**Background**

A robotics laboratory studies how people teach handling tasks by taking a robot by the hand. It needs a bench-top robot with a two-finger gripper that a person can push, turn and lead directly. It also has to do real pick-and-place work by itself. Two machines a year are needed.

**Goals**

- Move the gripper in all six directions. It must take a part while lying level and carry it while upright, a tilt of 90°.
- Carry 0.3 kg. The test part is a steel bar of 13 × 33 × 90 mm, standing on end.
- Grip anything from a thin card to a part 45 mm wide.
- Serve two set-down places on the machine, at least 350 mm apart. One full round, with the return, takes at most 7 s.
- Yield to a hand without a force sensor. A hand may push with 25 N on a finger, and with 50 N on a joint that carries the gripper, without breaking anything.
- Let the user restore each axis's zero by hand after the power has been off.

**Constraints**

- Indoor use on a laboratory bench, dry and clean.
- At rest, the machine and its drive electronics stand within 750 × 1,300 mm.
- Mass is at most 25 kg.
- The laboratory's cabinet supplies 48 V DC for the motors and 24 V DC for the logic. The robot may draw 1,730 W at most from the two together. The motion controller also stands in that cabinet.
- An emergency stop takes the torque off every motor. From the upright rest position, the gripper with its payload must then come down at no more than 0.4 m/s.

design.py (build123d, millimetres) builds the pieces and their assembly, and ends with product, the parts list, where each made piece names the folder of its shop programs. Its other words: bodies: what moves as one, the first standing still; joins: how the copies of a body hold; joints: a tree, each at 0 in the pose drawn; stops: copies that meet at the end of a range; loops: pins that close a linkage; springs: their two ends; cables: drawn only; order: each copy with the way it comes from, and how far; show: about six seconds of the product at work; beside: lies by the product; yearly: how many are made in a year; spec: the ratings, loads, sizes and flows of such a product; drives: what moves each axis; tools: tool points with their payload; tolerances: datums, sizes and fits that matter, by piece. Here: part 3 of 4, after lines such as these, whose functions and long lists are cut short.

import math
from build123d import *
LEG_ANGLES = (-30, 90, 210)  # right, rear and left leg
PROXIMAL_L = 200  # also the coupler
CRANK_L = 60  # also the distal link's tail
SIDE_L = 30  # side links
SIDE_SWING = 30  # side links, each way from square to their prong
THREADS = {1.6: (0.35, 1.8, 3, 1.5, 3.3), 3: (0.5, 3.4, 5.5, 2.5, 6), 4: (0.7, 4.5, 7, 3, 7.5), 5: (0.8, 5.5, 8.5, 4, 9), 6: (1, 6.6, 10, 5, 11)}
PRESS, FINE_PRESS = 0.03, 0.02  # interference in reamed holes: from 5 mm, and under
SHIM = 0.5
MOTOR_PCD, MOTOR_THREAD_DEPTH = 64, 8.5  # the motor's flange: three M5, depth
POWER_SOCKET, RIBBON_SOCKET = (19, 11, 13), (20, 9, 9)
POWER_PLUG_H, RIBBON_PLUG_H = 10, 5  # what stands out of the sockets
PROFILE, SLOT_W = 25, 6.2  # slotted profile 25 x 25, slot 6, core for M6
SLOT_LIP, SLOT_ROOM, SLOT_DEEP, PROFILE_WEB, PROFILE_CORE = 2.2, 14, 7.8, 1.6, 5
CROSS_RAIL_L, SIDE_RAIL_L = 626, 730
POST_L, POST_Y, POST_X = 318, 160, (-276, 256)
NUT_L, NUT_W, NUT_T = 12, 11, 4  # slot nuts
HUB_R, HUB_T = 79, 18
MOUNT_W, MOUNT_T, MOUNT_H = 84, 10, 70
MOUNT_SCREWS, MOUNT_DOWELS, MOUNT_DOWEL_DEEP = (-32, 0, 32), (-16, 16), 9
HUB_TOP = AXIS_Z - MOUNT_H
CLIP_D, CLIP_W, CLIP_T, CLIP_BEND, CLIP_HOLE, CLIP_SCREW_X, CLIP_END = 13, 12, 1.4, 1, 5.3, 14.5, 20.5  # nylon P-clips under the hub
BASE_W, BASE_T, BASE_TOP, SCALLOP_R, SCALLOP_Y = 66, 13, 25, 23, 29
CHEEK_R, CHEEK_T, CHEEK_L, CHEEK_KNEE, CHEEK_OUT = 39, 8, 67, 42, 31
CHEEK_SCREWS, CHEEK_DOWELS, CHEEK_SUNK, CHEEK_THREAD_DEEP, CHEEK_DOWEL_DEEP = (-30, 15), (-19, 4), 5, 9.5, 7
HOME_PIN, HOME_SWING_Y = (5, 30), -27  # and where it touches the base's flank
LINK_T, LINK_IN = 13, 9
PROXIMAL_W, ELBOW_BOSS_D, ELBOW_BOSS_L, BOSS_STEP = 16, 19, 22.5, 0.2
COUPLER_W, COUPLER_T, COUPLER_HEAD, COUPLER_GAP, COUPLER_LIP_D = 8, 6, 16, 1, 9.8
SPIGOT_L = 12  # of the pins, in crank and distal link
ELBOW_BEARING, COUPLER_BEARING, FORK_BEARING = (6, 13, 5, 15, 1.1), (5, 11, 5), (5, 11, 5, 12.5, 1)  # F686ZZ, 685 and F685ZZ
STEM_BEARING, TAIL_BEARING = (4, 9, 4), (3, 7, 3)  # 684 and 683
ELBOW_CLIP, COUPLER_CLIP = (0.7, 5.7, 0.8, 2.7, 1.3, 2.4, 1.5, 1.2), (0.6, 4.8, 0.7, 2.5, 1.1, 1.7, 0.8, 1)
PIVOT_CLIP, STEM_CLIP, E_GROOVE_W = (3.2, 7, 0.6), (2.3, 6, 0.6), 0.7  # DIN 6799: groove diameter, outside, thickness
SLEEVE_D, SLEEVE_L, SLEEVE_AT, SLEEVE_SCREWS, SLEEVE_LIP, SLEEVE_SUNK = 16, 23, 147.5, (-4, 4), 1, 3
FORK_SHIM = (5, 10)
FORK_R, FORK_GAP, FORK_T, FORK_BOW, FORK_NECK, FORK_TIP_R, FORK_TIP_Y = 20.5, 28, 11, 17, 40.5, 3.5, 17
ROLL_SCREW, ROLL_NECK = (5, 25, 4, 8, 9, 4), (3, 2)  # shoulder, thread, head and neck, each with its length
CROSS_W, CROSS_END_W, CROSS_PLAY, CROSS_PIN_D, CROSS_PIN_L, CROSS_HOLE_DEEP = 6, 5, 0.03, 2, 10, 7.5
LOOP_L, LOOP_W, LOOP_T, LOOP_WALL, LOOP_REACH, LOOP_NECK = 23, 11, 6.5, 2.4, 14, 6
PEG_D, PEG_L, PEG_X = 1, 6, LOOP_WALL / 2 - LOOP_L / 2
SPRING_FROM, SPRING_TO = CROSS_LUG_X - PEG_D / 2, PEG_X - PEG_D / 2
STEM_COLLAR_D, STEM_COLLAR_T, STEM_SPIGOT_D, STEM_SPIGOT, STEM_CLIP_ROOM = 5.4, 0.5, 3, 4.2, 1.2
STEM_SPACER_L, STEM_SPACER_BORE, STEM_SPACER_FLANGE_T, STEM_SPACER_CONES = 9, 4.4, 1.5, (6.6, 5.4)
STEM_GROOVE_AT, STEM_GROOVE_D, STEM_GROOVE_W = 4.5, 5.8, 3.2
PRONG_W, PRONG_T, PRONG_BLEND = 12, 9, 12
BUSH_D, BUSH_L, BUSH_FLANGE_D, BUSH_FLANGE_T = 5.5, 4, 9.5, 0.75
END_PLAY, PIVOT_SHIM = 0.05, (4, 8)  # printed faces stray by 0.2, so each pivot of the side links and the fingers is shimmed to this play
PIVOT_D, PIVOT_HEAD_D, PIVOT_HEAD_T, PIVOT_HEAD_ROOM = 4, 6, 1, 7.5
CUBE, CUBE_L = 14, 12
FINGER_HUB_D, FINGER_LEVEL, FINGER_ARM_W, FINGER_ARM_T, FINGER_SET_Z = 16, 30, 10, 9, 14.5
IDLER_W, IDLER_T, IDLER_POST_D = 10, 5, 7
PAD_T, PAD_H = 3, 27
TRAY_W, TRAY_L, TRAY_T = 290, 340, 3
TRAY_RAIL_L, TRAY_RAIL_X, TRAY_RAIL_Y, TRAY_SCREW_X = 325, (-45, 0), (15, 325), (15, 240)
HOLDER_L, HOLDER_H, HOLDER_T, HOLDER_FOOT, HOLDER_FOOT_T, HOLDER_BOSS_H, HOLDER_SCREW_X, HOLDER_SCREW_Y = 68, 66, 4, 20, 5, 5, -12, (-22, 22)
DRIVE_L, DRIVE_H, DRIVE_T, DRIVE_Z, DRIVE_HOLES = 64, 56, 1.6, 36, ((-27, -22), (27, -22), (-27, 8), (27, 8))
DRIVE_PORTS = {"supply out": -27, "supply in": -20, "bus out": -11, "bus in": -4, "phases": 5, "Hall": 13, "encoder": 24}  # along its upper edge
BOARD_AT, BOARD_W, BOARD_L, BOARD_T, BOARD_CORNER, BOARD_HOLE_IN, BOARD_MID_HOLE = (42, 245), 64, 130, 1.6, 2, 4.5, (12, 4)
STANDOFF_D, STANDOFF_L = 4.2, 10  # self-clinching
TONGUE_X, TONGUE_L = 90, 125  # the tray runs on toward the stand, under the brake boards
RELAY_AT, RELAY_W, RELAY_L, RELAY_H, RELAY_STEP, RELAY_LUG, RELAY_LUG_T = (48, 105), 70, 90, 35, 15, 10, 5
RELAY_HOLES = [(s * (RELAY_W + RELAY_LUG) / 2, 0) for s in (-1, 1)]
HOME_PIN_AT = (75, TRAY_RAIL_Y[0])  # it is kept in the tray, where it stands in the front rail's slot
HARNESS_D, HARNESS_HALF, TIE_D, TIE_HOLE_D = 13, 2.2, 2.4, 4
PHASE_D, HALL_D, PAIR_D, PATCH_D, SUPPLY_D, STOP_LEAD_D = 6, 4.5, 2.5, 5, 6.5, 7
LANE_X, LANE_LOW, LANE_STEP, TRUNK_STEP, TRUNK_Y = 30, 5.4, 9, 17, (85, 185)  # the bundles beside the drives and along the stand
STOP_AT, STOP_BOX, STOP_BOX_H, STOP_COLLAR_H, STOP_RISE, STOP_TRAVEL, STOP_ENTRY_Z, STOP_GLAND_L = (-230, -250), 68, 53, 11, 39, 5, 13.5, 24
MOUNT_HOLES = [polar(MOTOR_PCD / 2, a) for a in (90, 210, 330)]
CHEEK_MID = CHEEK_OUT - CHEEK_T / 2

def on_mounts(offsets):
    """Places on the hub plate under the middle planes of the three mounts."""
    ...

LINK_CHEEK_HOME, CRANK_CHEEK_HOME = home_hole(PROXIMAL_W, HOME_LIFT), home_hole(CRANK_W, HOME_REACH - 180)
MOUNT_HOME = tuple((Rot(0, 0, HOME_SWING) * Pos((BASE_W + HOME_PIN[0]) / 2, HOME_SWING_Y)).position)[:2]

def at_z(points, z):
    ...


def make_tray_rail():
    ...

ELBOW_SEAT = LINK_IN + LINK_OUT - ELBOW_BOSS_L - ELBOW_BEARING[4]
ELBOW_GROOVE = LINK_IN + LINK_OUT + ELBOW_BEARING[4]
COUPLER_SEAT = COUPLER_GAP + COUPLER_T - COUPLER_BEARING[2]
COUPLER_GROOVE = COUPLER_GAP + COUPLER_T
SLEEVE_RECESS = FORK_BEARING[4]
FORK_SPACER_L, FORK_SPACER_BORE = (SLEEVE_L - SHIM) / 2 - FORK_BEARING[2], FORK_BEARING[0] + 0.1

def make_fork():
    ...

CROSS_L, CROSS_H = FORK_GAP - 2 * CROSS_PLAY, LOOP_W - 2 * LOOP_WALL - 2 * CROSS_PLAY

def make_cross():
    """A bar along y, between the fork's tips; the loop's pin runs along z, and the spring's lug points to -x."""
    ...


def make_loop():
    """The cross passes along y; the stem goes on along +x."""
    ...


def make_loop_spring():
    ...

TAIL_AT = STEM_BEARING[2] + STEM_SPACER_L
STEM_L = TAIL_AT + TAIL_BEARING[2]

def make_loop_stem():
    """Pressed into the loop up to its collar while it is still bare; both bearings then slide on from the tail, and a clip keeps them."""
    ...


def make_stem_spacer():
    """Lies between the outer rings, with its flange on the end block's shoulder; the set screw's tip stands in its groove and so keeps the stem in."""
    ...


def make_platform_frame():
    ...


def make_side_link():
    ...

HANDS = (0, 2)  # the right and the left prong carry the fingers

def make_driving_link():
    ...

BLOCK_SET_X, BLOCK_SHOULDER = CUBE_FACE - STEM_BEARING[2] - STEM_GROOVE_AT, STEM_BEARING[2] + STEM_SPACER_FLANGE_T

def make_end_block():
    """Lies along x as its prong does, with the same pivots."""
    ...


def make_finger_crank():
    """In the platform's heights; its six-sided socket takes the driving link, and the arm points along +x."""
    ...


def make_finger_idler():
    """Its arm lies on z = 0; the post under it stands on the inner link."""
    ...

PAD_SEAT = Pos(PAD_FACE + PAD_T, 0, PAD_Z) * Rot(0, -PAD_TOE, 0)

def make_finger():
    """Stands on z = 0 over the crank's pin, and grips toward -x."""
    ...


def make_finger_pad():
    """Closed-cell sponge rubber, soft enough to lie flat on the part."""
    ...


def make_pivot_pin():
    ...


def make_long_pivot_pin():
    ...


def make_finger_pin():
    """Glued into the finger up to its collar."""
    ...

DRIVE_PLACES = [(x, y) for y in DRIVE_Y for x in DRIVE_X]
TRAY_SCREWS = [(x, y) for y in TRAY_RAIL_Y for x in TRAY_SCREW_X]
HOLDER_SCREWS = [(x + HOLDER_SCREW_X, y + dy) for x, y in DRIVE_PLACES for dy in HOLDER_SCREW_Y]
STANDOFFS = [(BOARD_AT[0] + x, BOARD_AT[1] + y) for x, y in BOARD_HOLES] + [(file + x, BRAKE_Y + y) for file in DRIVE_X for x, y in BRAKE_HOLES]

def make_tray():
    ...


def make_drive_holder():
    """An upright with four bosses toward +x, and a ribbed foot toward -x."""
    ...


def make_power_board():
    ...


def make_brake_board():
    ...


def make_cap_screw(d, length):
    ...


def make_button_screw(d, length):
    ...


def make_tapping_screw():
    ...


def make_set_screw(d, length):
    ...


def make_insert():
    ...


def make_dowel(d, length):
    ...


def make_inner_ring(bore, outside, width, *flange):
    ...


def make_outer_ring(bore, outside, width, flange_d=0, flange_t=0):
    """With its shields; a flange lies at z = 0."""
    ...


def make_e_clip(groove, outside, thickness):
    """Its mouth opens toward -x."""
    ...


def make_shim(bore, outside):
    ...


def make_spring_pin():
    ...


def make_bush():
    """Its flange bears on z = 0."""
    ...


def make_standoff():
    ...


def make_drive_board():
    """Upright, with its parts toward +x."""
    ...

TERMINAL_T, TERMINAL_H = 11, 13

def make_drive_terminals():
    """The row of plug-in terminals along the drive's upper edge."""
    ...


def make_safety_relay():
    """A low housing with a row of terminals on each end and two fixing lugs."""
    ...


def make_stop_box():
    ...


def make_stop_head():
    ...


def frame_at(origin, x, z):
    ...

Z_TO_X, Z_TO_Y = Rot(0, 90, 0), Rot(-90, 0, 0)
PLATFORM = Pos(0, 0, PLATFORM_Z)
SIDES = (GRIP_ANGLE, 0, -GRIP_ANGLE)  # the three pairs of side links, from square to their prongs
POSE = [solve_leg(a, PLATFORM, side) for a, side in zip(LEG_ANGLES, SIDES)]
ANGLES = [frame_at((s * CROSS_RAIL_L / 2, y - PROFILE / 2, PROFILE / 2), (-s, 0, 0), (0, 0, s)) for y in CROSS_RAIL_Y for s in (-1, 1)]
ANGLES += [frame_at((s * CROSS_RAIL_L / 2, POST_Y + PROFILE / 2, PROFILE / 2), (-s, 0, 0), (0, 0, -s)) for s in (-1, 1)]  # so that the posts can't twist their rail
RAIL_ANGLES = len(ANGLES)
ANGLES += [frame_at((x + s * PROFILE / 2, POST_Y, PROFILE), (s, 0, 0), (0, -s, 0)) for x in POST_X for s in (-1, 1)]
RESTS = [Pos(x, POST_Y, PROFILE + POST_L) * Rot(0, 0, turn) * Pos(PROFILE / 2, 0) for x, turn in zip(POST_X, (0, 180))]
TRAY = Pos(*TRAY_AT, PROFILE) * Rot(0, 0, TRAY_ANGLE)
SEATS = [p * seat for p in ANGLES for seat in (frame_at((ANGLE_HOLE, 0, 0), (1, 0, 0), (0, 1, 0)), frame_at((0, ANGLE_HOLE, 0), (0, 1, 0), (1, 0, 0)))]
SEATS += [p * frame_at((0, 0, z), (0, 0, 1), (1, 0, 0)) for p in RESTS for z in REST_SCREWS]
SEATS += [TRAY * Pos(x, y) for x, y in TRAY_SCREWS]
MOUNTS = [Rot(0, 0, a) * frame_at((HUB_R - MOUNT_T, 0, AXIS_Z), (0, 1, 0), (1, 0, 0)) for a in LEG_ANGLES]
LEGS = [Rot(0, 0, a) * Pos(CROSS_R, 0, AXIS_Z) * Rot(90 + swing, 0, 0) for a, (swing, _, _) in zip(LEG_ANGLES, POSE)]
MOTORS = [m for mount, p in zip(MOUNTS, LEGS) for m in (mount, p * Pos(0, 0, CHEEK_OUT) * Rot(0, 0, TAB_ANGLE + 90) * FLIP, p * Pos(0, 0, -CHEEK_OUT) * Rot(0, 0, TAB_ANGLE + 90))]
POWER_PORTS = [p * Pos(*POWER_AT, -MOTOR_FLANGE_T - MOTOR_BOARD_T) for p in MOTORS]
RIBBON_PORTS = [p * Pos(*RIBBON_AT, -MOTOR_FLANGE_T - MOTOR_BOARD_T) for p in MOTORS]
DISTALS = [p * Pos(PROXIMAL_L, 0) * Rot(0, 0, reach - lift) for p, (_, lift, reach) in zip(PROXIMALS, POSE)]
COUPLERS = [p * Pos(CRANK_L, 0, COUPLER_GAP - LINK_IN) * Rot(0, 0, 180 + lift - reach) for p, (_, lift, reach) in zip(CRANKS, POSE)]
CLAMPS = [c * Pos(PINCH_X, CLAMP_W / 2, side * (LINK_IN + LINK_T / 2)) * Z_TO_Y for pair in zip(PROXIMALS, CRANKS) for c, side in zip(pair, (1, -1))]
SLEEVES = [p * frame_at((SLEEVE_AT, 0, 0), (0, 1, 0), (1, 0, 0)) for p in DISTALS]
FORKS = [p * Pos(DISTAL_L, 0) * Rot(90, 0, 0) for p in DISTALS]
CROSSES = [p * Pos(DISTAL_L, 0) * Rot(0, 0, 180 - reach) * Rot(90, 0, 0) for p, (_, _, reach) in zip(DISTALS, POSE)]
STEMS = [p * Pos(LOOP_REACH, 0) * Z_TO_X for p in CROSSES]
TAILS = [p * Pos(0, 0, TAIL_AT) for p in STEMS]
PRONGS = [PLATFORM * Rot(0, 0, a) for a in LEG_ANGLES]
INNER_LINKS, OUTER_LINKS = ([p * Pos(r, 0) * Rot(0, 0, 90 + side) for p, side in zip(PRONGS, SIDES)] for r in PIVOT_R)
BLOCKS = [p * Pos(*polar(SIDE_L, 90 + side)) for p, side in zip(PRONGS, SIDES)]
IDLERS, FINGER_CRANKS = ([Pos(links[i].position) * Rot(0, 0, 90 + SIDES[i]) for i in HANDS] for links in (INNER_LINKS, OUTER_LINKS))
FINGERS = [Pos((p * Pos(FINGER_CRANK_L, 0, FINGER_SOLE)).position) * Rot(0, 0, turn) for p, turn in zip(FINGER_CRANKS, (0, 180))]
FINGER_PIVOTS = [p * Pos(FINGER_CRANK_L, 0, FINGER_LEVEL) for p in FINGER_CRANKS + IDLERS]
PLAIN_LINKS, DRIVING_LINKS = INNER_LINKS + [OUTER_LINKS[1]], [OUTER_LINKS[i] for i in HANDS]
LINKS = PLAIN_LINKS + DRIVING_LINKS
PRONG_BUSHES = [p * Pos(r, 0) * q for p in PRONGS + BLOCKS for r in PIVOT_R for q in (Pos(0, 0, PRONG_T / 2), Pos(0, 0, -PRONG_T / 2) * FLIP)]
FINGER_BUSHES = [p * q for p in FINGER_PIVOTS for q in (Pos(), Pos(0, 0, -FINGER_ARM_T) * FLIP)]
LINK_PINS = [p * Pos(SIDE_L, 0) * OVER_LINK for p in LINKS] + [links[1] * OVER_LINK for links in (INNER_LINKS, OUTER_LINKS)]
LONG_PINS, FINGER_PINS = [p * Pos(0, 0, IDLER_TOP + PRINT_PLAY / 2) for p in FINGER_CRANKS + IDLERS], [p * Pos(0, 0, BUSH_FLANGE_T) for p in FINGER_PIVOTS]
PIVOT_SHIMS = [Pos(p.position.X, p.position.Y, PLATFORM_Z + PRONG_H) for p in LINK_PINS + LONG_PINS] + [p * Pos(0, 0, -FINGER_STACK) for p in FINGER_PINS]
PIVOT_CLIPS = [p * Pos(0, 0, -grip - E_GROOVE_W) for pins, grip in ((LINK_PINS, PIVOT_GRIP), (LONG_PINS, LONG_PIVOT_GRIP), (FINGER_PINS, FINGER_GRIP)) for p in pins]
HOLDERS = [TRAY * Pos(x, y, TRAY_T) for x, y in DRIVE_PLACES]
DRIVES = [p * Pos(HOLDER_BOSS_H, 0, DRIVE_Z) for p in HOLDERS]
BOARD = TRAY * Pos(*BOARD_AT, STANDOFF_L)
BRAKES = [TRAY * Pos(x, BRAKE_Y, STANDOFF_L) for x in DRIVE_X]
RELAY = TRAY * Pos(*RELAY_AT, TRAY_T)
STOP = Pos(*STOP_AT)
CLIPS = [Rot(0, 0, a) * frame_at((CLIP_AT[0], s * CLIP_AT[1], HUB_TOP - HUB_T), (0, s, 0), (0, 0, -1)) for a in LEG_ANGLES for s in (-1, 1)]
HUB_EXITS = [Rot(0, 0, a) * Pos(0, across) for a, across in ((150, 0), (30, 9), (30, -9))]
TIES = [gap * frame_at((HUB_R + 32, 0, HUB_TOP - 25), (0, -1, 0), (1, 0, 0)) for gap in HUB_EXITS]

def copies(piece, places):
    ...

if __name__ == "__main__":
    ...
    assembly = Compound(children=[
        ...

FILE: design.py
        *copies(make_shim(*FORK_SHIM), [p * Pos(0, 0, -SHIM / 2) for p in SLEEVES]),  # Fork shim
        *copies(make_fork(), FORKS),  # Fork
        *copies(make_cross(), CROSSES),  # Cross
        *copies(make_dowel(CROSS_PIN_D, CROSS_PIN_L), [p * Rot(s * 90, 0, 0) * Pos(0, 0, FORK_TIP_Y + 0.5 - CROSS_PIN_L) for p in FORKS for s in (-1, 1)]),  # Fork pin
        *copies(make_loop(), CROSSES),  # Loop
        *copies(make_dowel(CROSS_PIN_D, CROSS_PIN_L), [p * Pos(0, 0, -CROSS_PIN_L / 2) for p in CROSSES]),  # Loop pin
        *copies(make_loop_spring(), [p * Pos(SPRING_TO, 0) * Z_TO_X for p in CROSSES]),  # Loop spring
        *copies(make_spring_pin(), [p * Pos(PEG_X, 0) * Z_TO_Y for p in CROSSES]),  # Spring peg
        *copies(make_loop_stem(), STEMS),  # Loop stem
        *copies(make_inner_ring(*STEM_BEARING), STEMS),  # Stem bearing inner ring
        *copies(make_outer_ring(*STEM_BEARING), STEMS),  # Stem bearing outer ring
        *copies(make_inner_ring(*TAIL_BEARING), TAILS),  # Stem tail bearing inner ring
        *copies(make_outer_ring(*TAIL_BEARING), TAILS),  # Stem tail bearing outer ring
        *copies(make_e_clip(*STEM_CLIP), [p * Pos(0, 0, STEM_L + 0.05) for p in STEMS]),  # Stem circlip
        *copies(make_stem_spacer(), [p * Pos(0, 0, STEM_BEARING[2]) for p in STEMS]),  # Stem spacer
        *copies(make_end_block(), BLOCKS),  # End block
        *copies(make_set_screw(3, 4), [p * Pos(BLOCK_SET_X, 0, STEM_GROOVE_D / 2 + 4) for p in BLOCKS]),  # Set screw
        *copies(make_set_screw(3, 6), [p * Pos(-PIVOT_D / 2 - 6, 0, FINGER_SET_Z) * Rot(0, -90, 0) for p in FINGER_CRANKS]),  # Hub set screw
        *copies(make_insert(), [p * Pos(BLOCK_SET_X, 0, CUBE / 2) for p in BLOCKS] + [p * Pos(0.25 - FINGER_HUB_D / 2, 0, FINGER_SET_Z) * Rot(0, -90, 0) for p in FINGER_CRANKS]),  # Insert
        PLATFORM * make_platform_frame(),  # Platform frame-1
        *copies(make_side_link(), PLAIN_LINKS),  # Side link
        *copies(make_driving_link(), DRIVING_LINKS),  # Driving link
        *copies(make_bush(), PRONG_BUSHES),  # Prong bush
        *copies(make_pivot_pin(), LINK_PINS),  # Pivot pin
        *copies(make_long_pivot_pin(), LONG_PINS),  # Long pivot pin
        *copies(make_finger_pin(), FINGER_PINS),  # Finger pin
        *copies(make_shim(*PIVOT_SHIM), PIVOT_SHIMS),  # Pivot shim
        *copies(make_e_clip(*PIVOT_CLIP), PIVOT_CLIPS),  # Pivot circlip
        *copies(make_finger_crank(), FINGER_CRANKS),  # Finger crank
        *copies(make_finger_idler(), [p * Pos(0, 0, FINGER_LEVEL - FINGER_ARM_T) for p in IDLERS]),  # Finger idler
        *copies(make_bush(), FINGER_BUSHES + [p * Pos(0, 0, FINGER_LEVEL - FINGER_ARM_T + IDLER_T) for p in IDLERS]),  # Finger bush
        *copies(make_finger(), FINGERS),  # Finger
        *copies(make_finger_pad(), [p * PAD_SEAT * frame_at((0, 0, PAD_H / 2), (0, -1, 0), (-1, 0, 0)) for p in FINGERS]),  # Finger pad
        *copies(make_tray_rail(), [TRAY * frame_at((x, y, -PROFILE / 2), (0, 1, 0), (1, 0, 0)) for x, y in zip(TRAY_RAIL_X, TRAY_RAIL_Y)]),  # Tray rail
        TRAY * make_tray(),  # Drive tray-1
        *copies(make_drive_holder(), HOLDERS),  # Drive holder
        *copies(make_cap_screw(3, 8), [TRAY * Pos(x, y, TRAY_T + HOLDER_FOOT_T) for x, y in HOLDER_SCREWS]),  # Holder screw
        *copies(make_drive_board(), DRIVES),  # Servo drive board
        *copies(make_drive_terminals(), DRIVES),  # Servo drive terminals
        *copies(make_tapping_screw(), [p * Pos(DRIVE_T, y, z) * Z_TO_X for p in DRIVES for y, z in DRIVE_HOLES]),  # Drive screw
        *copies(make_standoff(), [TRAY * Pos(x, y) for x, y in STANDOFFS]),  # Standoff
        BOARD * make_power_board(),  # Power board-1
        *copies(make_brake_board(), BRAKES),  # Brake board
        *copies(make_button_screw(3, 6), [TRAY * Pos(x, y, STANDOFF_L + BOARD_T) for x, y in STANDOFFS]),  # Board screw
        RELAY * make_safety_relay(),  # Safety relay-1
        *copies(make_cap_screw(3, 8), [RELAY * Pos(x, y, RELAY_LUG_T) for x, y in RELAY_HOLES]),  # Relay screw
        TRAY * Pos(*HOME_PIN_AT, -SLOT_DEEP) * make_dowel(*HOME_PIN),  # Homing pin-1
        STOP * make_stop_box(),  # Emergency stop box-1
        STOP * Pos(0, 0, STOP_BOX_H) * make_stop_head(),  # Emergency stop head-1
    ])


# ================================================================ the product
def some(piece, *numbers):
    """Copies by their places in the assembly's lists, counted from 0."""
    return [f"{piece}-{n + 1}" for n in numbers]


def share(piece, index, count=1):
    """The copies of that leg, motor or link, where each has `count` of them."""
    return some(piece, *range(index * count, (index + 1) * count))


def one(piece, index):
    return f"{piece}-{index + 1}"


def point(place, *at):
    return [round(v, 4) for v in (place * Pos(*at)).position]


def way(place, *direction):
    return [round(v, 6) for v in (place * Pos(*direction)).position - place.position]


def made(folder, material, finish):
    return {"folder": folder, "material": material, "finish": finish}


def bought(name, finish="blackened steel", **more):
    return {"bought": name, "finish": finish, **more}


def thread(d, start, end, male=False):
    return {"male": male, "d": d, "pitch": THREADS[d][0], "from": start, "to": end}


ALLOY, HARD_ALLOY, EXTRUDED, STAINLESS, BRASS, PRINTED = "aluminium 6061-T6", "aluminium 7075-T6", "aluminium 6063-T6", "stainless steel 303", "brass C360", "ABS"
PIN_STEEL, BRIGHT_BAR = "alloy steel 42CrMo4", "stainless steel 420"  # both bought hardened and tempered, about 30 HRC
SHEET, CAP_SHEET, SPRING_STEEL, SPONGE = "aluminium 5052-H32", "stainless steel 304", "spring steel", "foam"
BLUE = "#1c7fe3 plastic"
MOTOR = "flat brushless outer-rotor motor 90 x 40, 260 W, 1 N m, 0.23 N m/A, 48 V, shaft with a flat, with Hall sensors and encoder of 16384 counts"
DRIVE = "servo drive, open board, 12 to 72 V, 10 A, 20 A peak, with encoder input, logic supply, quick-stop input, brake output, two-channel safe torque off and fieldbus"
STOP_BUTTON = "emergency stop button in its box, 40 mm head, twist release, 2 NC"
SAFETY_RELAY = "safety relay 24 V, two channels with cross-fault check, monitored reset, force-guided contacts, 1 instant and 2 delayed 0.5 s, PL e"
F686, F685 = "flanged ball bearing F686ZZ, 6 x 13 x 5", "flanged ball bearing F685ZZ, 5 x 11 x 5"
PLAIN_BUSH = bought("flanged plain bush 4 x 5.5 x 4, flange 9.5, plastic", "dark grey plastic", material="filled pa6 with solid lubricant", grams=0.12)
HARD_DOWEL = bought("hardened dowel pin 2 m6 x 10, steel, ISO 8734", "ground steel", material="hardened steel, 60 HRC", grams=0.25)

# The screws on the legs are set with medium thread lock; pinch screws get 3 N m, clamp screws 4 N m, the shafts' set screws 1 N m, the forks' screws 2 N m.
PIECES = {
    **{name: made(name.lower().replace(" ", "_"), EXTRUDED, "aluminium") for name in ("Front rail", "Middle rail", "Rear rail", "Column", "Post", "Tray rail", "Corner angle")},
    "Side rail": made("side_rail", EXTRUDED, "aluminium"),
    **{name: made(name.lower().replace(" ", "_"), ALLOY, "aluminium") for name in (
        "Hub plate", "Motor mount", "Bracket base", "Clamp cap", "Link cheek", "Crank cheek", "Proximal link", "Weight arm", "Crank", "Distal link", "Coupler", "Sleeve")},
    "Fork": made("fork", HARD_ALLOY, "aluminium"),
    "Loop": made("loop", HARD_ALLOY, "aluminium"),
    "Cross": made("cross", BRASS, "nickel"),
    "Bar counterweight": made("bar_weight", BRASS, "brass"),
    "Sector counterweight": made("sector_weight", BRASS, "brass"),
    **{name: made(name.lower().replace(" ", "_"), PIN_STEEL, "steel") for name in ("Elbow pin", "Coupler pin", "Loop stem")},
    **{name: made(name.lower().replace(" ", "_"), BRIGHT_BAR, "stainless steel") for name in ("Pivot pin", "Long pivot pin", "Finger pin")},
    **{name: made(name.lower().replace(" ", "_"), STAINLESS, "stainless steel") for name in ("Fork spacer", "Stem spacer", "Bracket spacer", "Link spacer")},
    "Loop spring": made("loop_spring", SPRING_STEEL, "steel"),
    "Bearing cap": made("bearing_cap", CAP_SHEET, "stainless steel"),
    **{name: made(name.lower().replace(" ", "_"), PRINTED, BLUE) for name in (
        "Rest table", "Platform frame", "Side link", "Driving link", "End block", "Finger crank", "Finger idler", "Finger", "Drive holder")},
    "Finger pad": made("finger_pad", SPONGE, "black rubber"),
    "Drive tray": made("tray", SHEET, "aluminium"),
    "Power board": made("power_board", "FR4", "green plastic"),
    "Brake board": made("brake_board", "FR4", "green plastic"),
    "Motor flange": bought(MOTOR, "aluminium", material="aluminium", grams=160, threads=[thread(5, [x, y, 0], [x, y, -MOTOR_THREAD_DEPTH]) for x, y in MOUNT_HOLES]),
    "Motor encoder board": bought(MOTOR, "#1f4a2c plastic", material="FR4", grams=20),
    "Motor stator": bought(MOTOR, "steel", material="electrical steel", grams=275),
    "Motor winding": bought(MOTOR, "copper", material="copper", grams=120),
    "Motor bearing": bought(MOTOR, "steel", material="bearing steel", grams=19),
    "Motor rotor": bought(MOTOR, "stainless steel", material="steel", grams=285),
    "Motor magnets": bought(MOTOR, "nickel", material="neodymium", grams=78),
    "Motor power socket": bought(MOTOR, "white plastic", material="PA6", grams=2.5),
    "Motor encoder socket": bought(MOTOR, "#cfc9b4 plastic", material="PBT", grams=1.5),
    "Power plug": bought("keyed crimp plug with latch, 8 ways, 4.2 mm pitch, 13 A", "white plastic", material="PA6", grams=4),
    "Encoder plug": bought("keyed ribbon plug with strain relief, 10 ways, 2.54 mm pitch", "black plastic", material="PBT", grams=2),
    "Servo drive board": bought(DRIVE, "#1d6b35 plastic", material="FR4", grams=38),
    "Servo drive terminals": bought(DRIVE, "#63b356 plastic", material="PA6", grams=16),
    "Safety relay": bought(SAFETY_RELAY, "grey plastic", material="PC", grams=190),
    "Emergency stop box": bought(STOP_BUTTON, "yellow plastic", material="PC", grams=130),
    "Emergency stop head": bought(STOP_BUTTON, "red plastic", material="PA6", grams=14),
    **{f"{joint} bearing {ring} ring": bought(name, "steel", material="bearing steel") for ring in ("inner", "outer")
       for joint, name in (("Elbow", F686), ("Coupler", "BEARING 685"), ("Fork", F685), ("Stem", "BEARING 684"), ("Stem tail", "BEARING 683"))},
    "Elbow circlip": bought("shaft circlip DIN 471 6 x 0.7", material="spring steel", flexible=True),
    "Coupler circlip": bought("shaft circlip DIN 471 5 x 0.6", material="spring steel", flexible=True),
    "Pivot circlip": bought("DIN6799 3.2", "zinc steel"),
    "Stem circlip": bought("DIN6799 2.3", "zinc steel"),

    "Spring peg": bought("slotted spring pin ISO 8752 1 x 6", material="spring steel", grams=0.02),
    "Pivot shim": bought("shim ring 4 x 8 x 0.5, steel, DIN 988", "steel", material="steel strip, cold rolled", grams=0.148),
    "Fork shim": bought("shim ring 5 x 10 x 0.5, steel, DIN 988", "steel", material="steel strip, cold rolled", grams=0.231),
    "Prong bush": PLAIN_BUSH,
    "Finger bush": PLAIN_BUSH,
    "Fork pin": HARD_DOWEL,
    "Loop pin": HARD_DOWEL,
    "Cable clip": bought("nylon P-clip 13 mm, 12 wide, M5, black", "black plastic", material="PA6", grams=1.43),
    "Insert": bought("INSERT M3x3", "brass"),
    "Slot nut": bought("T-slot nut for 25 mm profile, slot 6, M5, steel", "zinc steel", material="mild steel", threads=[thread(5, [0, 0, 1], [0, 0, -NUT_T])]),
    "Fork shoulder screw": bought("shoulder screw 5 x 25, M4, 12.9, thread lock", material="alloy steel", threads=[thread(4, [0, 0, -ROLL_SCREW[1] - ROLL_NECK[1]], [0, 0, -ROLL_SCREW[1] - ROLL_SCREW[3]], True)]),
    **{name: bought(size) for name, size in {
        "Frame screw": "ISO7380 M5x10", "Column screw": "ISO4762 M6x30", "Mount screw": "ISO4762 M4x20", "Clamp screw": "ISO4762 M5x16", "Cheek screw": "ISO4762 M4x16",
        "Weight screw": "ISO4762 M4x25", "Arm screw": "ISO4762 M4x12", "Pinch screw": "ISO4762 M4x20", "Bearing cap screw": "ISO4762 M1.6x5", "Sleeve screw": "ISO4762 M3x14",
        "Set screw": "ISO4026 M3x4", "Hub set screw": "ISO4026 M3x6", "Shaft set screw": "ISO4026 M4x6", "Holder screw": "ISO4762 M3x8", "Relay screw": "ISO4762 M3x8", "Cable clip screw": "ISO7380 M5x10"}.items()},
    **{name: bought(size, "stainless steel") for name, size in {
        "Motor screw": "ISO4762 M5x10", "Drive screw": "TAPPING 2.9x9.5", "Board screw": "ISO7380 M3x6", "Mount dowel": "ISO2338 4x16", "Cheek dowel": "ISO2338 3x12",
        "Standoff": "STANDOFF M3x10", "Homing pin": "ISO2338 5x30"}.items()},
}

LEG_NAMES = ("right", "rear", "left")
LINK_NAMES = some("Side link", 0, 1, 2, 3) + some("Driving link", 0, 1)
OUTER_OF = (4, 3, 5)  # each leg's outer link among them
PINS = some("Pivot pin", *range(len(LINK_PINS))) + some("Long pivot pin", *range(len(LONG_PINS)))  # in the order of their shims and circlips
FRAME_PIN_OF = (10, 6, 11, 7, 8, 9)  # each link's pin at the frame among them


def stator(m):
    return [one(f"Motor {part}", m) for part in ("flange", "encoder board", "stator", "winding", "power socket", "encoder socket")] + share("Motor bearing", m, 2)


def rotor(m):
    return [one("Motor rotor", m), one("Motor magnets", m)]


def plugged(m):
    return stator(m) + [one("Power plug", m), one("Encoder plug", m)] + share("Motor screw", m, 3)


def rings(joint, n):
    return [one(f"{joint} bearing inner ring", n), one(f"{joint} bearing outer ring", n)]


def shaft_fittings(n):
    return [one(piece, n) for piece in ("Link spacer", "Shaft set screw", "Pinch screw")]


def coupler_pivot(n):
    return [one("Coupler pin", n), one("Coupler bearing inner ring", n), one("Coupler circlip", n)]


def link_pins(n):
    """Both pins of that side link, with their shims and circlips."""
    return [copy for k in (n, FRAME_PIN_OF[n]) for copy in (PINS[k], one("Pivot shim", k), one("Pivot circlip", k))]


def finger_pin(k):
    return [one("Finger pin", k), one("Pivot circlip", len(PINS) + k)]


def finger_shims(n):
    return some("Pivot shim", len(PINS) + n, len(PINS) + 2 + n)


def hinge(name, on, moves, place, axis, swing=None):
    return {"name": name, "type": "hinge", "on": on, "moves": moves, "at": point(place), "axis": way(place, *axis), **({"range": [round(v, 1) for v in swing]} if swing else {})}


def closing(first, second, place, axis):
    return {"between": [first, second], "at": point(place), "axis": way(place, *axis)}


X, Y, Z = (1, 0, 0), (0, 1, 0), (0, 0, 1)
SWING_RANGE, LIFT_RANGE, ELBOW_RANGE = (-80, 80), (5, 135), (10, 170)
CROSS_RANGE, LOOP_RANGE, SIDE_RANGE = (-150, 150), (-43, 43), (-SIDE_SWING, SIDE_SWING)  # the ends of the loop's eye meet the cross
BODIES, JOINTS, STOPS, LOOPS, JOINS, DRIVEN, SPRINGS = {"stand": []}, [], [], [], [], [], []

for i, leg in enumerate(LEG_NAMES):
    swing, lift, reach = POSE[i]
    bend, pivot = reach - lift, [v - SIDES[i] for v in SIDE_RANGE]
    BODIES |= {
        f"{leg} bracket": rotor(3 * i) + plugged(3 * i + 1) + plugged(3 * i + 2) + [one(p, i) for p in ("Bracket base", "Clamp cap", "Link cheek", "Crank cheek", "Bar counterweight", "Bracket spacer")]
        + share("Clamp screw", i, 2) + share("Weight screw", i, 2) + share("Cheek screw", i, 4) + share("Cheek dowel", i, 4),
        f"{leg} proximal link": rotor(3 * i + 1) + [one(p, i) for p in ("Proximal link", "Weight arm", "Sector counterweight")] + shaft_fittings(2 * i)
        + share("Arm screw", i, 4) + share("Elbow bearing outer ring", i, 2),
        f"{leg} crank": rotor(3 * i + 2) + [one("Crank", i)] + shaft_fittings(2 * i + 1) + coupler_pivot(2 * i),
        f"{leg} coupler": [one("Coupler", i)] + share("Bearing cap", i, 2) + share("Bearing cap screw", i, 8) + share("Coupler bearing outer ring", i, 2),
        f"{leg} distal link": [one(p, i) for p in ("Distal link", "Elbow pin", "Elbow circlip", "Sleeve")] + coupler_pivot(2 * i + 1)
        + share("Elbow bearing inner ring", i, 2) + share("Sleeve screw", i, 2) + share("Fork bearing outer ring", i, 2),
        f"{leg} fork": [one(p, i) for p in ("Fork", "Fork shoulder screw", "Fork shim")] + share("Fork spacer", i, 2) + share("Fork pin", i, 2) + share("Fork bearing inner ring", i, 2),
        f"{leg} cross": [one("Cross", i)],
        f"{leg} loop": [one(p, i) for p in ("Loop", "Loop pin", "Loop spring", "Spring peg", "Loop stem", "Stem circlip", "Stem bearing inner ring", "Stem tail bearing inner ring")],
        f"{leg} end block": [one(p, i) for p in ("End block", "Stem spacer", "Set screw", "Insert", "Stem bearing outer ring", "Stem tail bearing outer ring")] + share("Prong bush", 3 + i, 4),
        f"{leg} outer link": [LINK_NAMES[OUTER_OF[i]]] + link_pins(OUTER_OF[i]),
        f"{leg} inner link": [LINK_NAMES[i]] + link_pins(i),
    }
    JOINTS += [
        hinge(f"{leg} swing", "stand", f"{leg} bracket", MOUNTS[i], Z, [v - swing for v in SWING_RANGE]),
        hinge(f"{leg} lift", f"{leg} bracket", f"{leg} proximal link", LEGS[i] * Pos(0, 0, CHEEK_OUT), Z, [v - lift for v in LIFT_RANGE]),
        hinge(f"{leg} reach", f"{leg} bracket", f"{leg} crank", LEGS[i] * Pos(0, 0, -CHEEK_OUT), Z, [v - bend for v in ELBOW_RANGE]),
        hinge(f"{leg} elbow", f"{leg} proximal link", f"{leg} distal link", DISTALS[i] * Pos(0, 0, LINK_IN), Z, [v - bend for v in ELBOW_RANGE]),
        hinge(f"{leg} crank pin", f"{leg} crank", f"{leg} coupler", COUPLERS[i] * Pos(0, 0, COUPLER_T / 2), Z, [bend - v for v in ELBOW_RANGE[::-1]]),
        hinge(f"{leg} fork roll", f"{leg} distal link", f"{leg} fork", SLEEVES[i], Z),
        hinge(f"{leg} cross swing", f"{leg} fork", f"{leg} cross", CROSSES[i], Y, [v - 180 + reach for v in CROSS_RANGE]),
        hinge(f"{leg} loop swing", f"{leg} cross", f"{leg} loop", CROSSES[i], Z, LOOP_RANGE),
        hinge(f"{leg} stem roll", f"{leg} loop", f"{leg} end block", STEMS[i] * Pos(0, 0, STEM_L / 2), Z),
        hinge(f"{leg} redundant angle", f"{leg} end block", f"{leg} outer link", OUTER_LINKS[i] * Pos(SIDE_L, 0), Z, pivot),
        hinge(f"{leg} inner pivot", f"{leg} end block", f"{leg} inner link", INNER_LINKS[i] * Pos(SIDE_L, 0), Z, pivot),
    ]
    if i == 0:  # the platform is reached through this leg; the other outer links close on it in both bushes of their pivot
        JOINTS += [hinge("platform pivot", f"{leg} outer link", "platform", OUTER_LINKS[i], Z, [v + SIDES[i] for v in SIDE_RANGE])]
    else:
        LOOPS += [closing(f"{leg} outer link", "platform", OUTER_LINKS[i] * Pos(0, 0, side * (PRONG_T - BUSH_L + BUSH_FLANGE_T) / 2), Z) for side in (-1, 1)]
    LOOPS += [closing(f"{leg} inner link", "platform", INNER_LINKS[i], Z), closing(f"{leg} coupler", f"{leg} distal link", COUPLERS[i] * Pos(PROXIMAL_L, 0, COUPLER_T / 2), Z)]
    STOPS += [{"joint": f"{leg} redundant angle", "at": end, "between": [LINK_NAMES[OUTER_OF[i]], one("End block", i)]} for end in pivot]
    STOPS += [{"joint": f"{leg} loop swing", "at": end, "between": [one("Loop", i), one("Cross", i)]} for end in LOOP_RANGE]
    SPRINGS += [{"copy": one("Loop spring", i), "from": [f"{leg} cross", point(CROSSES[i], SPRING_FROM, 0, 0)], "to": [f"{leg} loop", point(CROSSES[i], SPRING_TO, 0, 0)]}]
    # the speed is the controller's limit, far below the motor's own
    DRIVEN += [{"joint": f"{leg} {axis}", "by": [one("Motor stator", 3 * i + k), one("Motor rotor", 3 * i + k)], "rated": 1, "peak": 3, "speed": 720, "brake": False}
               for k, axis in enumerate(("swing", "lift", "reach"))]
    JOINS += [[one("Motor rotor", 3 * i + k), one(p, i), "clamp"] for k, p in ((0, "Bracket base"), (0, "Clamp cap"), (1, "Proximal link"), (2, "Crank"))]
    JOINS += [[one("Elbow pin", i), one("Distal link", i), "press"], [one("Coupler pin", 2 * i), one("Crank", i), "press"], [one("Coupler pin", 2 * i + 1), one("Distal link", i), "press"],
              [one("Loop pin", i), one("Loop", i), "press"], [one("Loop stem", i), one("Loop", i), "press"], [one("Spring peg", i), one("Loop", i), "press"],
              [one("Elbow circlip", i), one("Elbow pin", i), "snap"], [one("Stem circlip", i), one("Loop stem", i), "snap"]]
    JOINS += [[copy, one(host, i), "press"] for piece, count, host in (
        ("Mount dowel", 2, "Motor mount"), ("Cheek dowel", 4, "Bracket base"), ("Elbow bearing outer ring", 2, "Proximal link"), ("Fork bearing outer ring", 2, "Sleeve"),
        ("Stem bearing outer ring", 1, "End block"), ("Stem tail bearing outer ring", 1, "End block"), ("Fork pin", 2, "Fork"), ("Insert", 1, "End block")) for copy in share(piece, i, count)]
    JOINS += [[bush, one("End block", i), "press"] for bush in share("Prong bush", 3 + i, 4)]

BODIES["platform"] = ["Platform frame-1"] + share("Prong bush", 0, 12)
JOINS += [[bush, "Platform frame-1", "press"] for bush in BODIES["platform"][1:]]
JOINS += [[one("Pivot circlip", k), pin, "snap"] for k, pin in enumerate(PINS)] + [[*finger_pin(k)[::-1], "snap"] for k in range(len(FINGER_PINS))]
JOINS += [[standoff, "Drive tray-1", "press"] for standoff in share("Standoff", 0, len(STANDOFFS))]  # they are clinched into the sheet
JOINS += [["Homing pin-1", "Tray rail-1", "rests"]]
JOINS += [[one("Coupler circlip", n), one("Coupler pin", n), "snap"] for n in range(6)]
JOINS += [[one(f"{kind} plug", m), one(f"Motor {kind.lower()} socket", m), "snap"] for kind in ("Power", "Encoder") for m in range(9)]
JOINS += [[one("Servo drive terminals", m), one("Servo drive board", m), "solder"] for m in range(9)]

for n, i in enumerate(HANDS):
    leg = LEG_NAMES[i]
    idler_bushes = share("Finger bush", 2 + n, 2) + [one("Finger bush", 8 + n)]
    BODIES[f"{leg} outer link"] += [one("Finger crank", n), one("Hub set screw", n), one("Insert", 3 + n)] + share("Finger bush", n, 2)
    BODIES[f"{leg} idler"] = [one("Finger idler", n)] + idler_bushes
    BODIES[f"{leg} finger"] = [one("Finger", n), one("Finger pad", n)] + finger_pin(n) + finger_pin(2 + n) + finger_shims(n)
    JOINTS += [hinge(f"{leg} finger pivot", f"{leg} outer link", f"{leg} finger", FINGER_PIVOTS[n] * Pos(0, 0, -FINGER_ARM_T / 2), Z, [v + SIDES[i] for v in SIDE_RANGE]),
               hinge(f"{leg} idler pivot", f"{leg} finger", f"{leg} idler", FINGER_PIVOTS[2 + n] * Pos(0, 0, -FINGER_ARM_T / 2), Z, [v - SIDES[i] for v in SIDE_RANGE])]
    LOOPS += [closing(f"{leg} idler", f"{leg} inner link", IDLERS[n] * Pos(0, 0, FINGER_LEVEL - FINGER_ARM_T + IDLER_T / 2), Z)]
    JOINS += [[bush, one("Finger crank", n), "press"] for bush in share("Finger bush", n, 2)] + [[bush, one("Finger idler", n), "press"] for bush in idler_bushes]
    JOINS += [[copy, one("Finger", n), "glue"] for copy in (finger_pin(n)[0], finger_pin(2 + n)[0], one("Finger pad", n))]
    JOINS += [[one("Insert", 3 + n), one("Finger crank", n), "press"], [one("Finger crank", n), one("Driving link", n), "glue"]]

BODIES["stop head"] = ["Emergency stop head-1"]
JOINTS += [{"name": "emergency stop", "type": "slide", "on": "stand", "moves": "stop head", "at": point(STOP, 0, 0, STOP_BOX_H), "axis": [0, 0, -1], "range": [0, STOP_TRAVEL]}]


def located(places, position=0.025, size="H7"):
    return [{"at": [round(v, 3) for v in at], "size": size, "position": position} for at in places]


def turned_to(size, d, z):
    return {"at": [d / 2, 0, z], "size": size}


def spaced(datum, *faces, band=0.02):
    """Plane faces held closely from another."""
    return {"datums": [list(datum)], "features": [{"at": list(at), "place": band} for at in faces]}


def held(faces, *rounds):
    return {**faces, "features": faces["features"] + list(rounds)}


# dowel holes, the centres of the parallelograms, the pins' spigots and journals, and the lengths that set the bearings' end play
TOLERANCES = {
    "Hub plate": {"features": located(at_z(on_mounts(MOUNT_DOWELS), HUB_T - 3))},
    "Motor mount": {"features": located([(x, 3 - MOUNT_H, MOUNT_T / 2) for x in MOUNT_DOWELS]) + located([(*MOUNT_HOME, MOUNT_T / 2)], 0.05)},
    "Bracket base": {"features": located([(s * CHEEK_MID, y, BASE_T - 3) for s in (-1, 1) for y in CHEEK_DOWELS])},
    **{name: {"features": located([(3 - CHEEK_L, y, side * CHEEK_T / 2) for y in CHEEK_DOWELS]) + located([(*home, side * CHEEK_T / 2)], 0.05)}
       for name, side, home in (("Link cheek", -1, LINK_CHEEK_HOME), ("Crank cheek", 1, CRANK_CHEEK_HOME))},
    "Crank": {"features": located([(CRANK_L, 0, LINK_T / 2)], 0.05)},
    "Distal link": {"features": located([(x, 0, LINK_T / 2) for x in (0, -CRANK_L)], 0.05)},
    "Coupler": {"features": located([(x, 0, COUPLER_T - 2) for x in (0, PROXIMAL_L)], 0.05)},
    "Proximal link": held(spaced((PROXIMAL_L + 8.5, 0, LINK_T), (PROXIMAL_L + 8.5, 0, LINK_T - ELBOW_BOSS_L)), *located([(PROXIMAL_L, 0, 0)], 0.05)),
    **{name: held(spaced((d / 2 + 0.5, 0, seat), (d / 2 - 0.05, 0, groove + clip[2])), turned_to("js6", d + PRESS, -SPIGOT_L / 2), turned_to("h6", d, seat + 2)) for name, d, seat, groove, clip in (
        ("Elbow pin", ELBOW_BEARING[0], ELBOW_SEAT, ELBOW_GROOVE, ELBOW_CLIP), ("Coupler pin", COUPLER_BEARING[0], COUPLER_SEAT, COUPLER_GROOVE, COUPLER_CLIP))},
    "Sleeve": held(spaced(*[(6.2, 0, side * (SLEEVE_L / 2 - SLEEVE_RECESS)) for side in (1, -1)], band=0.01), *located([(0, 0, 0)], 0.05)),
    "Fork spacer": spaced((3.1, 0, 0), (3.1, 0, FORK_SPACER_L), band=0.01),
    "Fork": spaced(*[(2.5, side * FORK_GAP / 2, 0) for side in (1, -1)]),
    "Cross": spaced(*[(0, side * CROSS_L / 2, 2) for side in (1, -1)]),
    "Loop": spaced(*[(4, 0, side * (LOOP_W / 2 - LOOP_WALL)) for side in (1, -1)]),
    "Stem spacer": spaced((4, 0, 0), (3.1, 0, STEM_SPACER_L)),
    "Loop stem": held(spaced((2.4, 0, 0), (1.3, 0, STEM_L + E_GROOVE_W)), turned_to("js6", STEM_SPIGOT_D, -2), turned_to("h6", STEM_BEARING[0], 2), turned_to("h6", TAIL_BEARING[0], TAIL_AT + 1)),
}


# ---------------------------------------------------------------- order of assembly
WORLD, BACK = Pos(), {X: (-1, 0, 0), Y: (0, -1, 0), Z: (0, 0, -1)}


def put(names, place=WORLD, direction=Z, travel=40):
    return {"put": [names] if isinstance(names, str) else names, "from": way(place, *direction), "travel": travel}


def group(name, first, steps, place=WORLD, direction=Z, travel=40):
    """Built aside on its first piece, then put in as one."""
    return [{"group": name, "steps": [{"put": [first] if isinstance(first, str) else first}] + steps}, put("@" + name, place, direction, travel)]


def slide_nuts(numbers, direction, travel):
    """Slot nuts go in from the profile's end, the farthest first."""
    return [put(one("Slot nut", n), WORLD, direction, travel) for n in sorted(numbers, key=lambda n: SEATS[n].position.dot(Vector(direction)))]


def frame_screws(numbers):
    return [put(one("Frame screw", n), SEATS[n], Z, 20) for n in numbers]


def motor_steps(m):
    return [put(stator(m) + rotor(m), MOTORS[m], BACK[Z], 30), put(share("Motor screw", m, 3), MOTORS[m], Z, 25), put(some("Power plug", m) + some("Encoder plug", m), MOTORS[m], BACK[Z], 20)]


def clamp_steps(n):
    """The set screw turns the link square to the flat; then the pinch screw takes the torque."""
    return [put(one("Shaft set screw", n), CLAMPS[n], Z, 10), put(one("Pinch screw", n), CLAMPS[n], Z, 25)]


def leg_steps(i):
    leg, name = LEGS[i], LEG_NAMES[i]
    link_side = motor_steps(3 * i + 1) + [put(one("Link spacer", 2 * i), leg, BACK[Z], 25)]
    link_side += group(f"{name} proximal link", one("Proximal link", i), [put(rings("Elbow", 2 * i), leg, BACK[Z], 10), put(rings("Elbow", 2 * i + 1), leg, Z, 10)], leg, BACK[Z], 30)
    link_side += clamp_steps(2 * i)
    link_side += group(f"{name} weight", one("Sector counterweight", i), [put(one("Weight arm", i), leg, BACK[Z], 15), put(share("Arm screw", 2 * i + 1, 2), leg, BACK[Z], 20)], leg, BACK[Z], 30)
    link_side += [put(share("Arm screw", 2 * i, 2), leg, BACK[Z], 20)]
    crank_side = motor_steps(3 * i + 2) + [put(one("Link spacer", 2 * i + 1), leg, Z, 25)]
    crank_side += group(f"{name} crank", one("Crank", i), [put(one("Coupler pin", 2 * i), leg, Z, 15)], leg, Z, 20) + clamp_steps(2 * i + 1)
    coupler = [put(rings("Coupler", 2 * i + k), leg, Z, 10) for k in (0, 1)] + [put(share("Bearing cap", i, 2), leg, Z, 10), put(share("Bearing cap screw", i, 8), leg, Z, 10)]
    distal = [put([one("Elbow pin", i), one("Coupler pin", 2 * i + 1)], leg, Z, 15)]
    return [put(share("Cheek dowel", i, 4), leg, X, 10), put(one("Clamp cap", i), leg, Y, 30), put(share("Clamp screw", i, 2), leg, Y, 30),  # left loose until the leg is on its shaft
            *group(f"{name} link side", one("Link cheek", i), link_side, leg, X, 30),
            *group(f"{name} crank side", one("Crank cheek", i), crank_side, leg, X, 30),
            put(share("Cheek screw", i, 4), leg, BACK[X], 25),
            put(one("Bar counterweight", i), leg, BACK[Y], 10), put(share("Weight screw", i, 2), leg, BACK[Y], 35),
            *group(f"{name} coupler", one("Coupler", i), coupler, leg, Z, 12), put(one("Coupler circlip", 2 * i), leg, Z, 5),
            *group(f"{name} distal link", one("Distal link", i), distal, leg, BACK[Z], 40),
            put([one("Elbow circlip", i), one("Coupler circlip", 2 * i + 1)], leg, Z, 5)]


def bush_steps(bushes):
    return [put(bushes[::2], WORLD, Z, 8), put(bushes[1::2], WORLD, BACK[Z], 8)]


def clip_steps(numbers):
    return [put(one("Pivot circlip", k), PIVOT_CLIPS[k], X, 6) for k in numbers]


def pin_steps(numbers):
    """Shims slide into the forks from the links' ends; pins drop in from above, onto their heads; each then gets one clip from the side."""
    shims = [put(one("Pivot shim", k), *((LINKS[FRAME_PIN_OF.index(k)], BACK[X]) if k in FRAME_PIN_OF else (LINKS[k], X)), 12) for k in numbers]
    return [*shims, put([PINS[k] for k in numbers], WORLD, Z, 45), *clip_steps(numbers)]


def block_steps(i):
    name, joint, tube = LEG_NAMES[i], CROSSES[i], SLEEVES[i]
    sleeve = [put(rings("Fork", 2 * i + 1), tube, Z, 10), *[put(copy, tube, BACK[Z], 25) for copy in (one("Fork spacer", 2 * i + 1), one("Fork shim", i), one("Fork spacer", 2 * i))],
              put(rings("Fork", 2 * i), tube, BACK[Z], 10)]
    fork = group(f"{name} sleeve", one("Sleeve", i), sleeve, tube, BACK[Z], 10) + [put(one("Fork shoulder screw", i), tube, BACK[Z], 35)]
    ball = [put(one("Loop stem", i), joint, X, 8), put(one("Cross", i), joint, Y, 20), put(one("Loop pin", i), joint, Z, 15),
            put(one("Loop spring", i), joint, BACK[X], 10), put(one("Spring peg", i), joint, Y, 8),
            *group(f"{name} fork", one("Fork", i), fork, FORKS[i], BACK[X], 20), put(one("Fork pin", 2 * i), joint, Y, 12), put(one("Fork pin", 2 * i + 1), joint, BACK[Y], 12),
            put(rings("Stem", i), joint, X, 20), put(one("Stem spacer", i), joint, X, 16), put(rings("Stem tail", i), joint, X, 8), put(one("Stem circlip", i), STEMS[i], X, 6)]
    block = bush_steps(share("Prong bush", 3 + i, 4)) + [put(one("Insert", i), WORLD, Z, 5)] + group(f"{name} spherical joint", one("Loop", i), ball, joint, BACK[X], 20) + [put(one("Set screw", i), WORLD, Z, 8)]
    return group(f"{name} end block", one("End block", i), block, PRONGS[i], Y, 16) + pin_steps([i, OUTER_OF[i]])


def crank_steps(n):
    """A hand's crank and idler, each seated on its link; the long pin and the set screw hold the crank while its epoxy sets."""
    crank = bush_steps(share("Finger bush", n, 2)) + [put(one("Insert", 3 + n), FINGER_CRANKS[n], BACK[X], 5)]
    idler = bush_steps(share("Finger bush", 2 + n, 2) + [one("Finger bush", 8 + n)])
    return [*group(f"finger crank {n + 1}", one("Finger crank", n), crank, WORLD, Z, 12), *group(f"finger idler {n + 1}", one("Finger idler", n), idler, WORLD, Z, 10),
            *pin_steps([len(LINK_PINS) + k for k in (n, 2 + n)]), put(one("Hub set screw", n), FINGER_CRANKS[n], BACK[X], 6)]


def finger_steps(n):
    finger = [put(one("Finger pad", n), FINGERS[n] * PAD_SEAT, BACK[X], 5), put(some("Finger pin", n, 2 + n), WORLD, BACK[Z], 15)]
    return group(f"finger {n + 1}", one("Finger", n), finger, WORLD, Z, 20) + [put(finger_shims(n), WORLD, BACK[Z], 4)] + clip_steps([len(PINS) + k for k in (n, 2 + n)])


ANGLE_SEATS, STAND_SEATS = 2 * len(ANGLES), len(SEATS) - len(TRAY_SCREWS)


def tray_steps():
    steps = [put(one("Slot nut", STAND_SEATS + n), TRAY, BACK[X], TRAY_RAIL_L) for n in (1, 0, 3, 2)]
    steps += group("tray", "Drive tray-1", [put(share("Standoff", 0, len(STANDOFFS)), WORLD, BACK[Z], 12)]) + frame_screws(range(STAND_SEATS, len(SEATS)))
    steps += [put(["Power board-1"] + share("Brake board", 0, len(BRAKES))), put(share("Board screw", 0, len(STANDOFFS))), put("Safety relay-1"), put(share("Relay screw", 0, 2)), put("Homing pin-1")]
    for n in range(9):
        steps += group(f"drive {n + 1}", one("Drive holder", n), [put([one("Servo drive board", n), one("Servo drive terminals", n)], TRAY, X, 10), put(share("Drive screw", n, 4), TRAY, X, 12)], WORLD, Z, 80)
        steps += [put(share("Holder screw", n, 2), WORLD, Z, 80)]
    return steps


ORDER = [{"put": ["Front rail-1", "Middle rail-1", "Rear rail-1"]}, *slide_nuts(range(0, ANGLE_SEATS, 2), X, CROSS_RAIL_L),
         put(some("Column", 0, 1, 2) + some("Post", 0, 1)), put(some("Column screw", 0, 1, 2), WORLD, BACK[Z]), *slide_nuts([*range(2 * RAIL_ANGLES + 1, ANGLE_SEATS, 2), *range(ANGLE_SEATS, STAND_SEATS)], Z, POST_L),
         put("Side rail-1", WORLD, BACK[X]), put("Side rail-2", WORLD, X), *slide_nuts(range(1, 2 * RAIL_ANGLES, 2), BACK[Y], SIDE_RAIL_L),
         *[put(one("Corner angle", n), p, (0.707, 0.707, 0), 20) for n, p in enumerate(ANGLES)], *[put(one("Rest table", n), p, X) for n, p in enumerate(RESTS)], *frame_screws(range(STAND_SEATS))]
HUB_STEPS = []
for i, leg in enumerate(LEG_NAMES):
    HUB_STEPS += group(f"{leg} mount", one("Motor mount", i), [put(share("Mount dowel", i, 2), WORLD, BACK[Z], 12)] + motor_steps(3 * i), WORLD, Z, 120)
    HUB_STEPS += [put(share("Mount screw", i, 3), WORLD, BACK[Z], 30)]
HUB_STEPS += [put(share("Cable clip", 0, 6), WORLD, BACK[Z], 20), put(share("Cable clip screw", 0, 6), WORLD, BACK[Z], 20)]
ORDER += group("hub", "Hub plate-1", HUB_STEPS) + [put(some("Column screw", 3, 4, 5), WORLD, Z, 130)]
for i, leg in enumerate(LEG_NAMES):
    ORDER += [put(one("Bracket spacer", i), LEGS[i], X, 25)] + group(f"{leg} leg", one("Bracket base", i), leg_steps(i), LEGS[i], X, 30)
GRIPPER_STEPS = bush_steps(BODIES["platform"][1:]) + [put(link, place, X, 15) for link, place in zip(LINK_NAMES, LINKS)] + pin_steps([FRAME_PIN_OF[k] for k in (1, OUTER_OF[1])])
GRIPPER_STEPS += crank_steps(0) + crank_steps(1) + [step for i in range(3) for step in block_steps(i)] + finger_steps(0) + finger_steps(1)
# the gripper is lowered until its three sleeves hang by their lips on the distal links, and is screwed to them from outside
ORDER += group("gripper", "Platform frame-1", GRIPPER_STEPS, WORLD, Z, 60)
ORDER += [put(share("Sleeve screw", i, 2), p, BACK[Z], 20) for i, p in enumerate(LEGS)]
ORDER += group("drive tray", some("Tray rail", 0, 1), tray_steps()) + [put(["Emergency stop box-1", "Emergency stop head-1"])]


# ---------------------------------------------------------------- cables
# Two supplies stand in the controller's cabinet and come to the power board:
#   motor rail: 48 V, 42 A, to J1. A motor at its peak (3 N m, 13 A, 0.84 ohm, 720 deg/s) takes 142 + 38 W, or 3.9 A with its drive's loss;
#     a leg takes 11.8 A, through its own 15 A fuse (F1 to F3) and outlet (J3 to J5), and all nine 35.5 A. No contact lies in this rail:
#     the supply starts softly into C1 and C2. D1 takes up what the motors give back (2.5 W each at most).
#   logic rail: 24 V, 2 A, to J6, behind F4; 0.1 A a drive, 0.03 A a brake relay and 0.15 A for the safety relay, 1.3 A in all.
#     It keeps drives and encoders alive whatever the motor rail does.
# The stop button's two contacts go by the black lead (4 cores) to the two channels of the safety relay, which lies on J2. Its instant contact opens HALT,
# and the drives brake; 0.5 s later its two delayed contacts open STO1 and STO2, and each by itself cuts all nine drives. The relay checks both channels and
# its own contacts, and closes again only when the button is freed and reset button SW1 is pressed and let go. The drives report all this on the fieldbus.
# One red lead a leg (2 x 1.5 and 4 x 0.25 mm2) takes both rails, HALT, STO1 and STO2 to its three drives; blue patch leads chain the nine drives
# on the fieldbus, which comes from the controller's cabinet to the first drive's free port.
# Each motor has its own drive (10 A, 20 A peak): a grey cable for the phases (3 x 1 mm2; 4.3 A, 13 A peak), a grey one for
# the Hall sensors (5 V) and a ten-core ribbon for the encoder (5 V). Both plugs latch at the motor. There are no holding brakes and no fans.
# The phases pass a changeover relay (10 A, 20 A peak) on the leg's brake board. The drive's brake output holds it in, by two more cores of the grey lead
# from board to drive, only while the bridge is on. After a stop, a fault or a loss of either rail it drops, and shorts the windings (0.06 N m s/rad, under 2 A).
# From the drawn pose the platform then comes down on the fixed motors at 0.07 m/s, with 0.01 J; with 0.3 kg at 0.3 m/s, with 0.17 J, or 25 N a leg.
# The grip is motor torque, and ends with it.
# The encoders are incremental. After the logic rail has been off, the homing pin is put into each of the nine holes in turn, the axis is leaned against it
# by hand, and its count is set. The true angles are measured once, when the robot is calibrated; the shafts' flats and clamps keep them.
GREY, RED, PATCH = "#7d8a92 plastic", "#b8293a plastic", "#2a6fb5 plastic"
RIBBON = [f"{colour} plastic" for colour in ("#c8452f", "#e0a83a", "#3f8468", "#5f8fc0", "#b9bcc4")]
DOWNWARD, TERMINAL_TOP = BACK[Z], (DRIVE_T + TERMINAL_T / 2, DRIVE_H / 2)
DRIVE_OF = [3 * k + 2 - i for i in range(3) for k in range(3)]  # a leg's drives stand in one file


def station(place, at, toward, across=Y, body="stand"):
    """A point of a cable's way, its direction there, and the line along which its neighbours lie."""
    toward, across = Vector(way(place, *toward)).normalized(), Vector(way(place, *across))
    return body, Vector(point(place, *at)), toward, (across - toward * across.dot(toward) if abs(across.dot(toward)) < 0.99 else across).normalized()


def drive_port(n, name, toward=DOWNWARD):
    return station(DRIVES[n], (TERMINAL_TOP[0], DRIVE_PORTS[name], TERMINAL_TOP[1]), toward)


def cable(d, finish, stations):
    return {"d": d, "finish": finish, "through": [[body, [round(v, 2) for v in at], [round(v, 3) for v in toward]] for body, at, toward, _ in stations]}


def beside(stations, by):
    """The same way, moved sideways."""
    moved, side = [], stations[-1][3]
    for body, at, toward, across in stations[::-1]:
        side = across if across.dot(side) >= 0 else -across
        moved.insert(0, (body, at + side * by, toward, across))
    return moved


def motor_way(m, ribbon):
    """From a motor's plug to above its drive: in a slack loop under the hub, or over the hub's edge, then back along the stand. The ribbon lies on the grey pair."""
    (i, k), (_, depth, height), out = divmod(m, 3), (POWER_SOCKET, RIBBON_SOCKET)[ribbon], (POWER_PLUG_H, RIBBON_PLUG_H)[ribbon]
    plug, leg, lane, lie = (POWER_PORTS, RIBBON_PORTS)[ribbon][m], Rot(0, 0, LEG_ANGLES[i]), TRUNK_STEP * (1, 0, -1)[i], HARNESS_HALF * (2 * ribbon - 1)
    layer = LANE_LOW + (2 - k) * LANE_STEP + lie
    if k == 0:
        gap, level = HUB_EXITS[i], HUB_TOP + 13 + lie
        turn_back = [station(WORLD, (23 + 2 * lie, 4, level), X)] * (i == 1)
        stations = [station(plug, (0, 0, -height - out), DOWNWARD, X), *turn_back, station(gap, (HUB_R - 5, 0, level), X), station(TIES[i], (0, 0, lie), Y, X),
                    station(gap, (HUB_R + 25 + lie, 0, 105), (-0.2, 0, -1))]
    else:
        s, body = (-1, 1)[k - 1], f"{LEG_NAMES[i]} bracket"
        hang, sag = (((226, 60 * s, 180), (175, 48 * s, 130)) if ribbon else ((190, 64 * s, 160), (148, 54 * s, 112)))
        stations = [station(plug, (0, -depth / 2, PHASE_D / 2 - height - out), BACK[Y], X, body), station(leg, hang, DOWNWARD, (1, s, 0), body), station(leg, sag, (-1, -0.25 * s, 0)),
                    *[station(CLIPS[2 * i + k - 1], (0, along * s, CLIP_T + CLIP_D / 2 - lie), (0, -s, 0), X) for along in (CLIP_W / 2, -CLIP_W / 2)],
                    station(leg, (20 - lie, 10 * s, 125), DOWNWARD), station(WORLD, (lane, TRUNK_Y[0], PROFILE + layer), Y, X)]
    (x, y), port = DRIVE_PLACES[DRIVE_OF[m]], DRIVE_PORTS["encoder"] if ribbon else (DRIVE_PORTS["phases"] + DRIVE_PORTS["Hall"]) / 2
    x, y = x + LANE_X, y + port
    return stations + [station(WORLD, (lane, TRUNK_Y[1], PROFILE + layer), Y, X), *[station(TRAY, (x, along, TRAY_T + layer), Y, X) for along in (-TONGUE_L, 10, y - 68)],
                       station(TRAY, (x, y - 44, 68), Z, X), station(TRAY, (x - 9, y - 22, 91), (-0.41, 1, 0), X)]


def arch(first, second, height, lean=0):
    """A lead from one terminal over to another."""
    start, end = first[1], second[1]
    return [first, station(Pos((start + end) / 2), way(TRAY, lean, 0, height), end - start, Z), second]
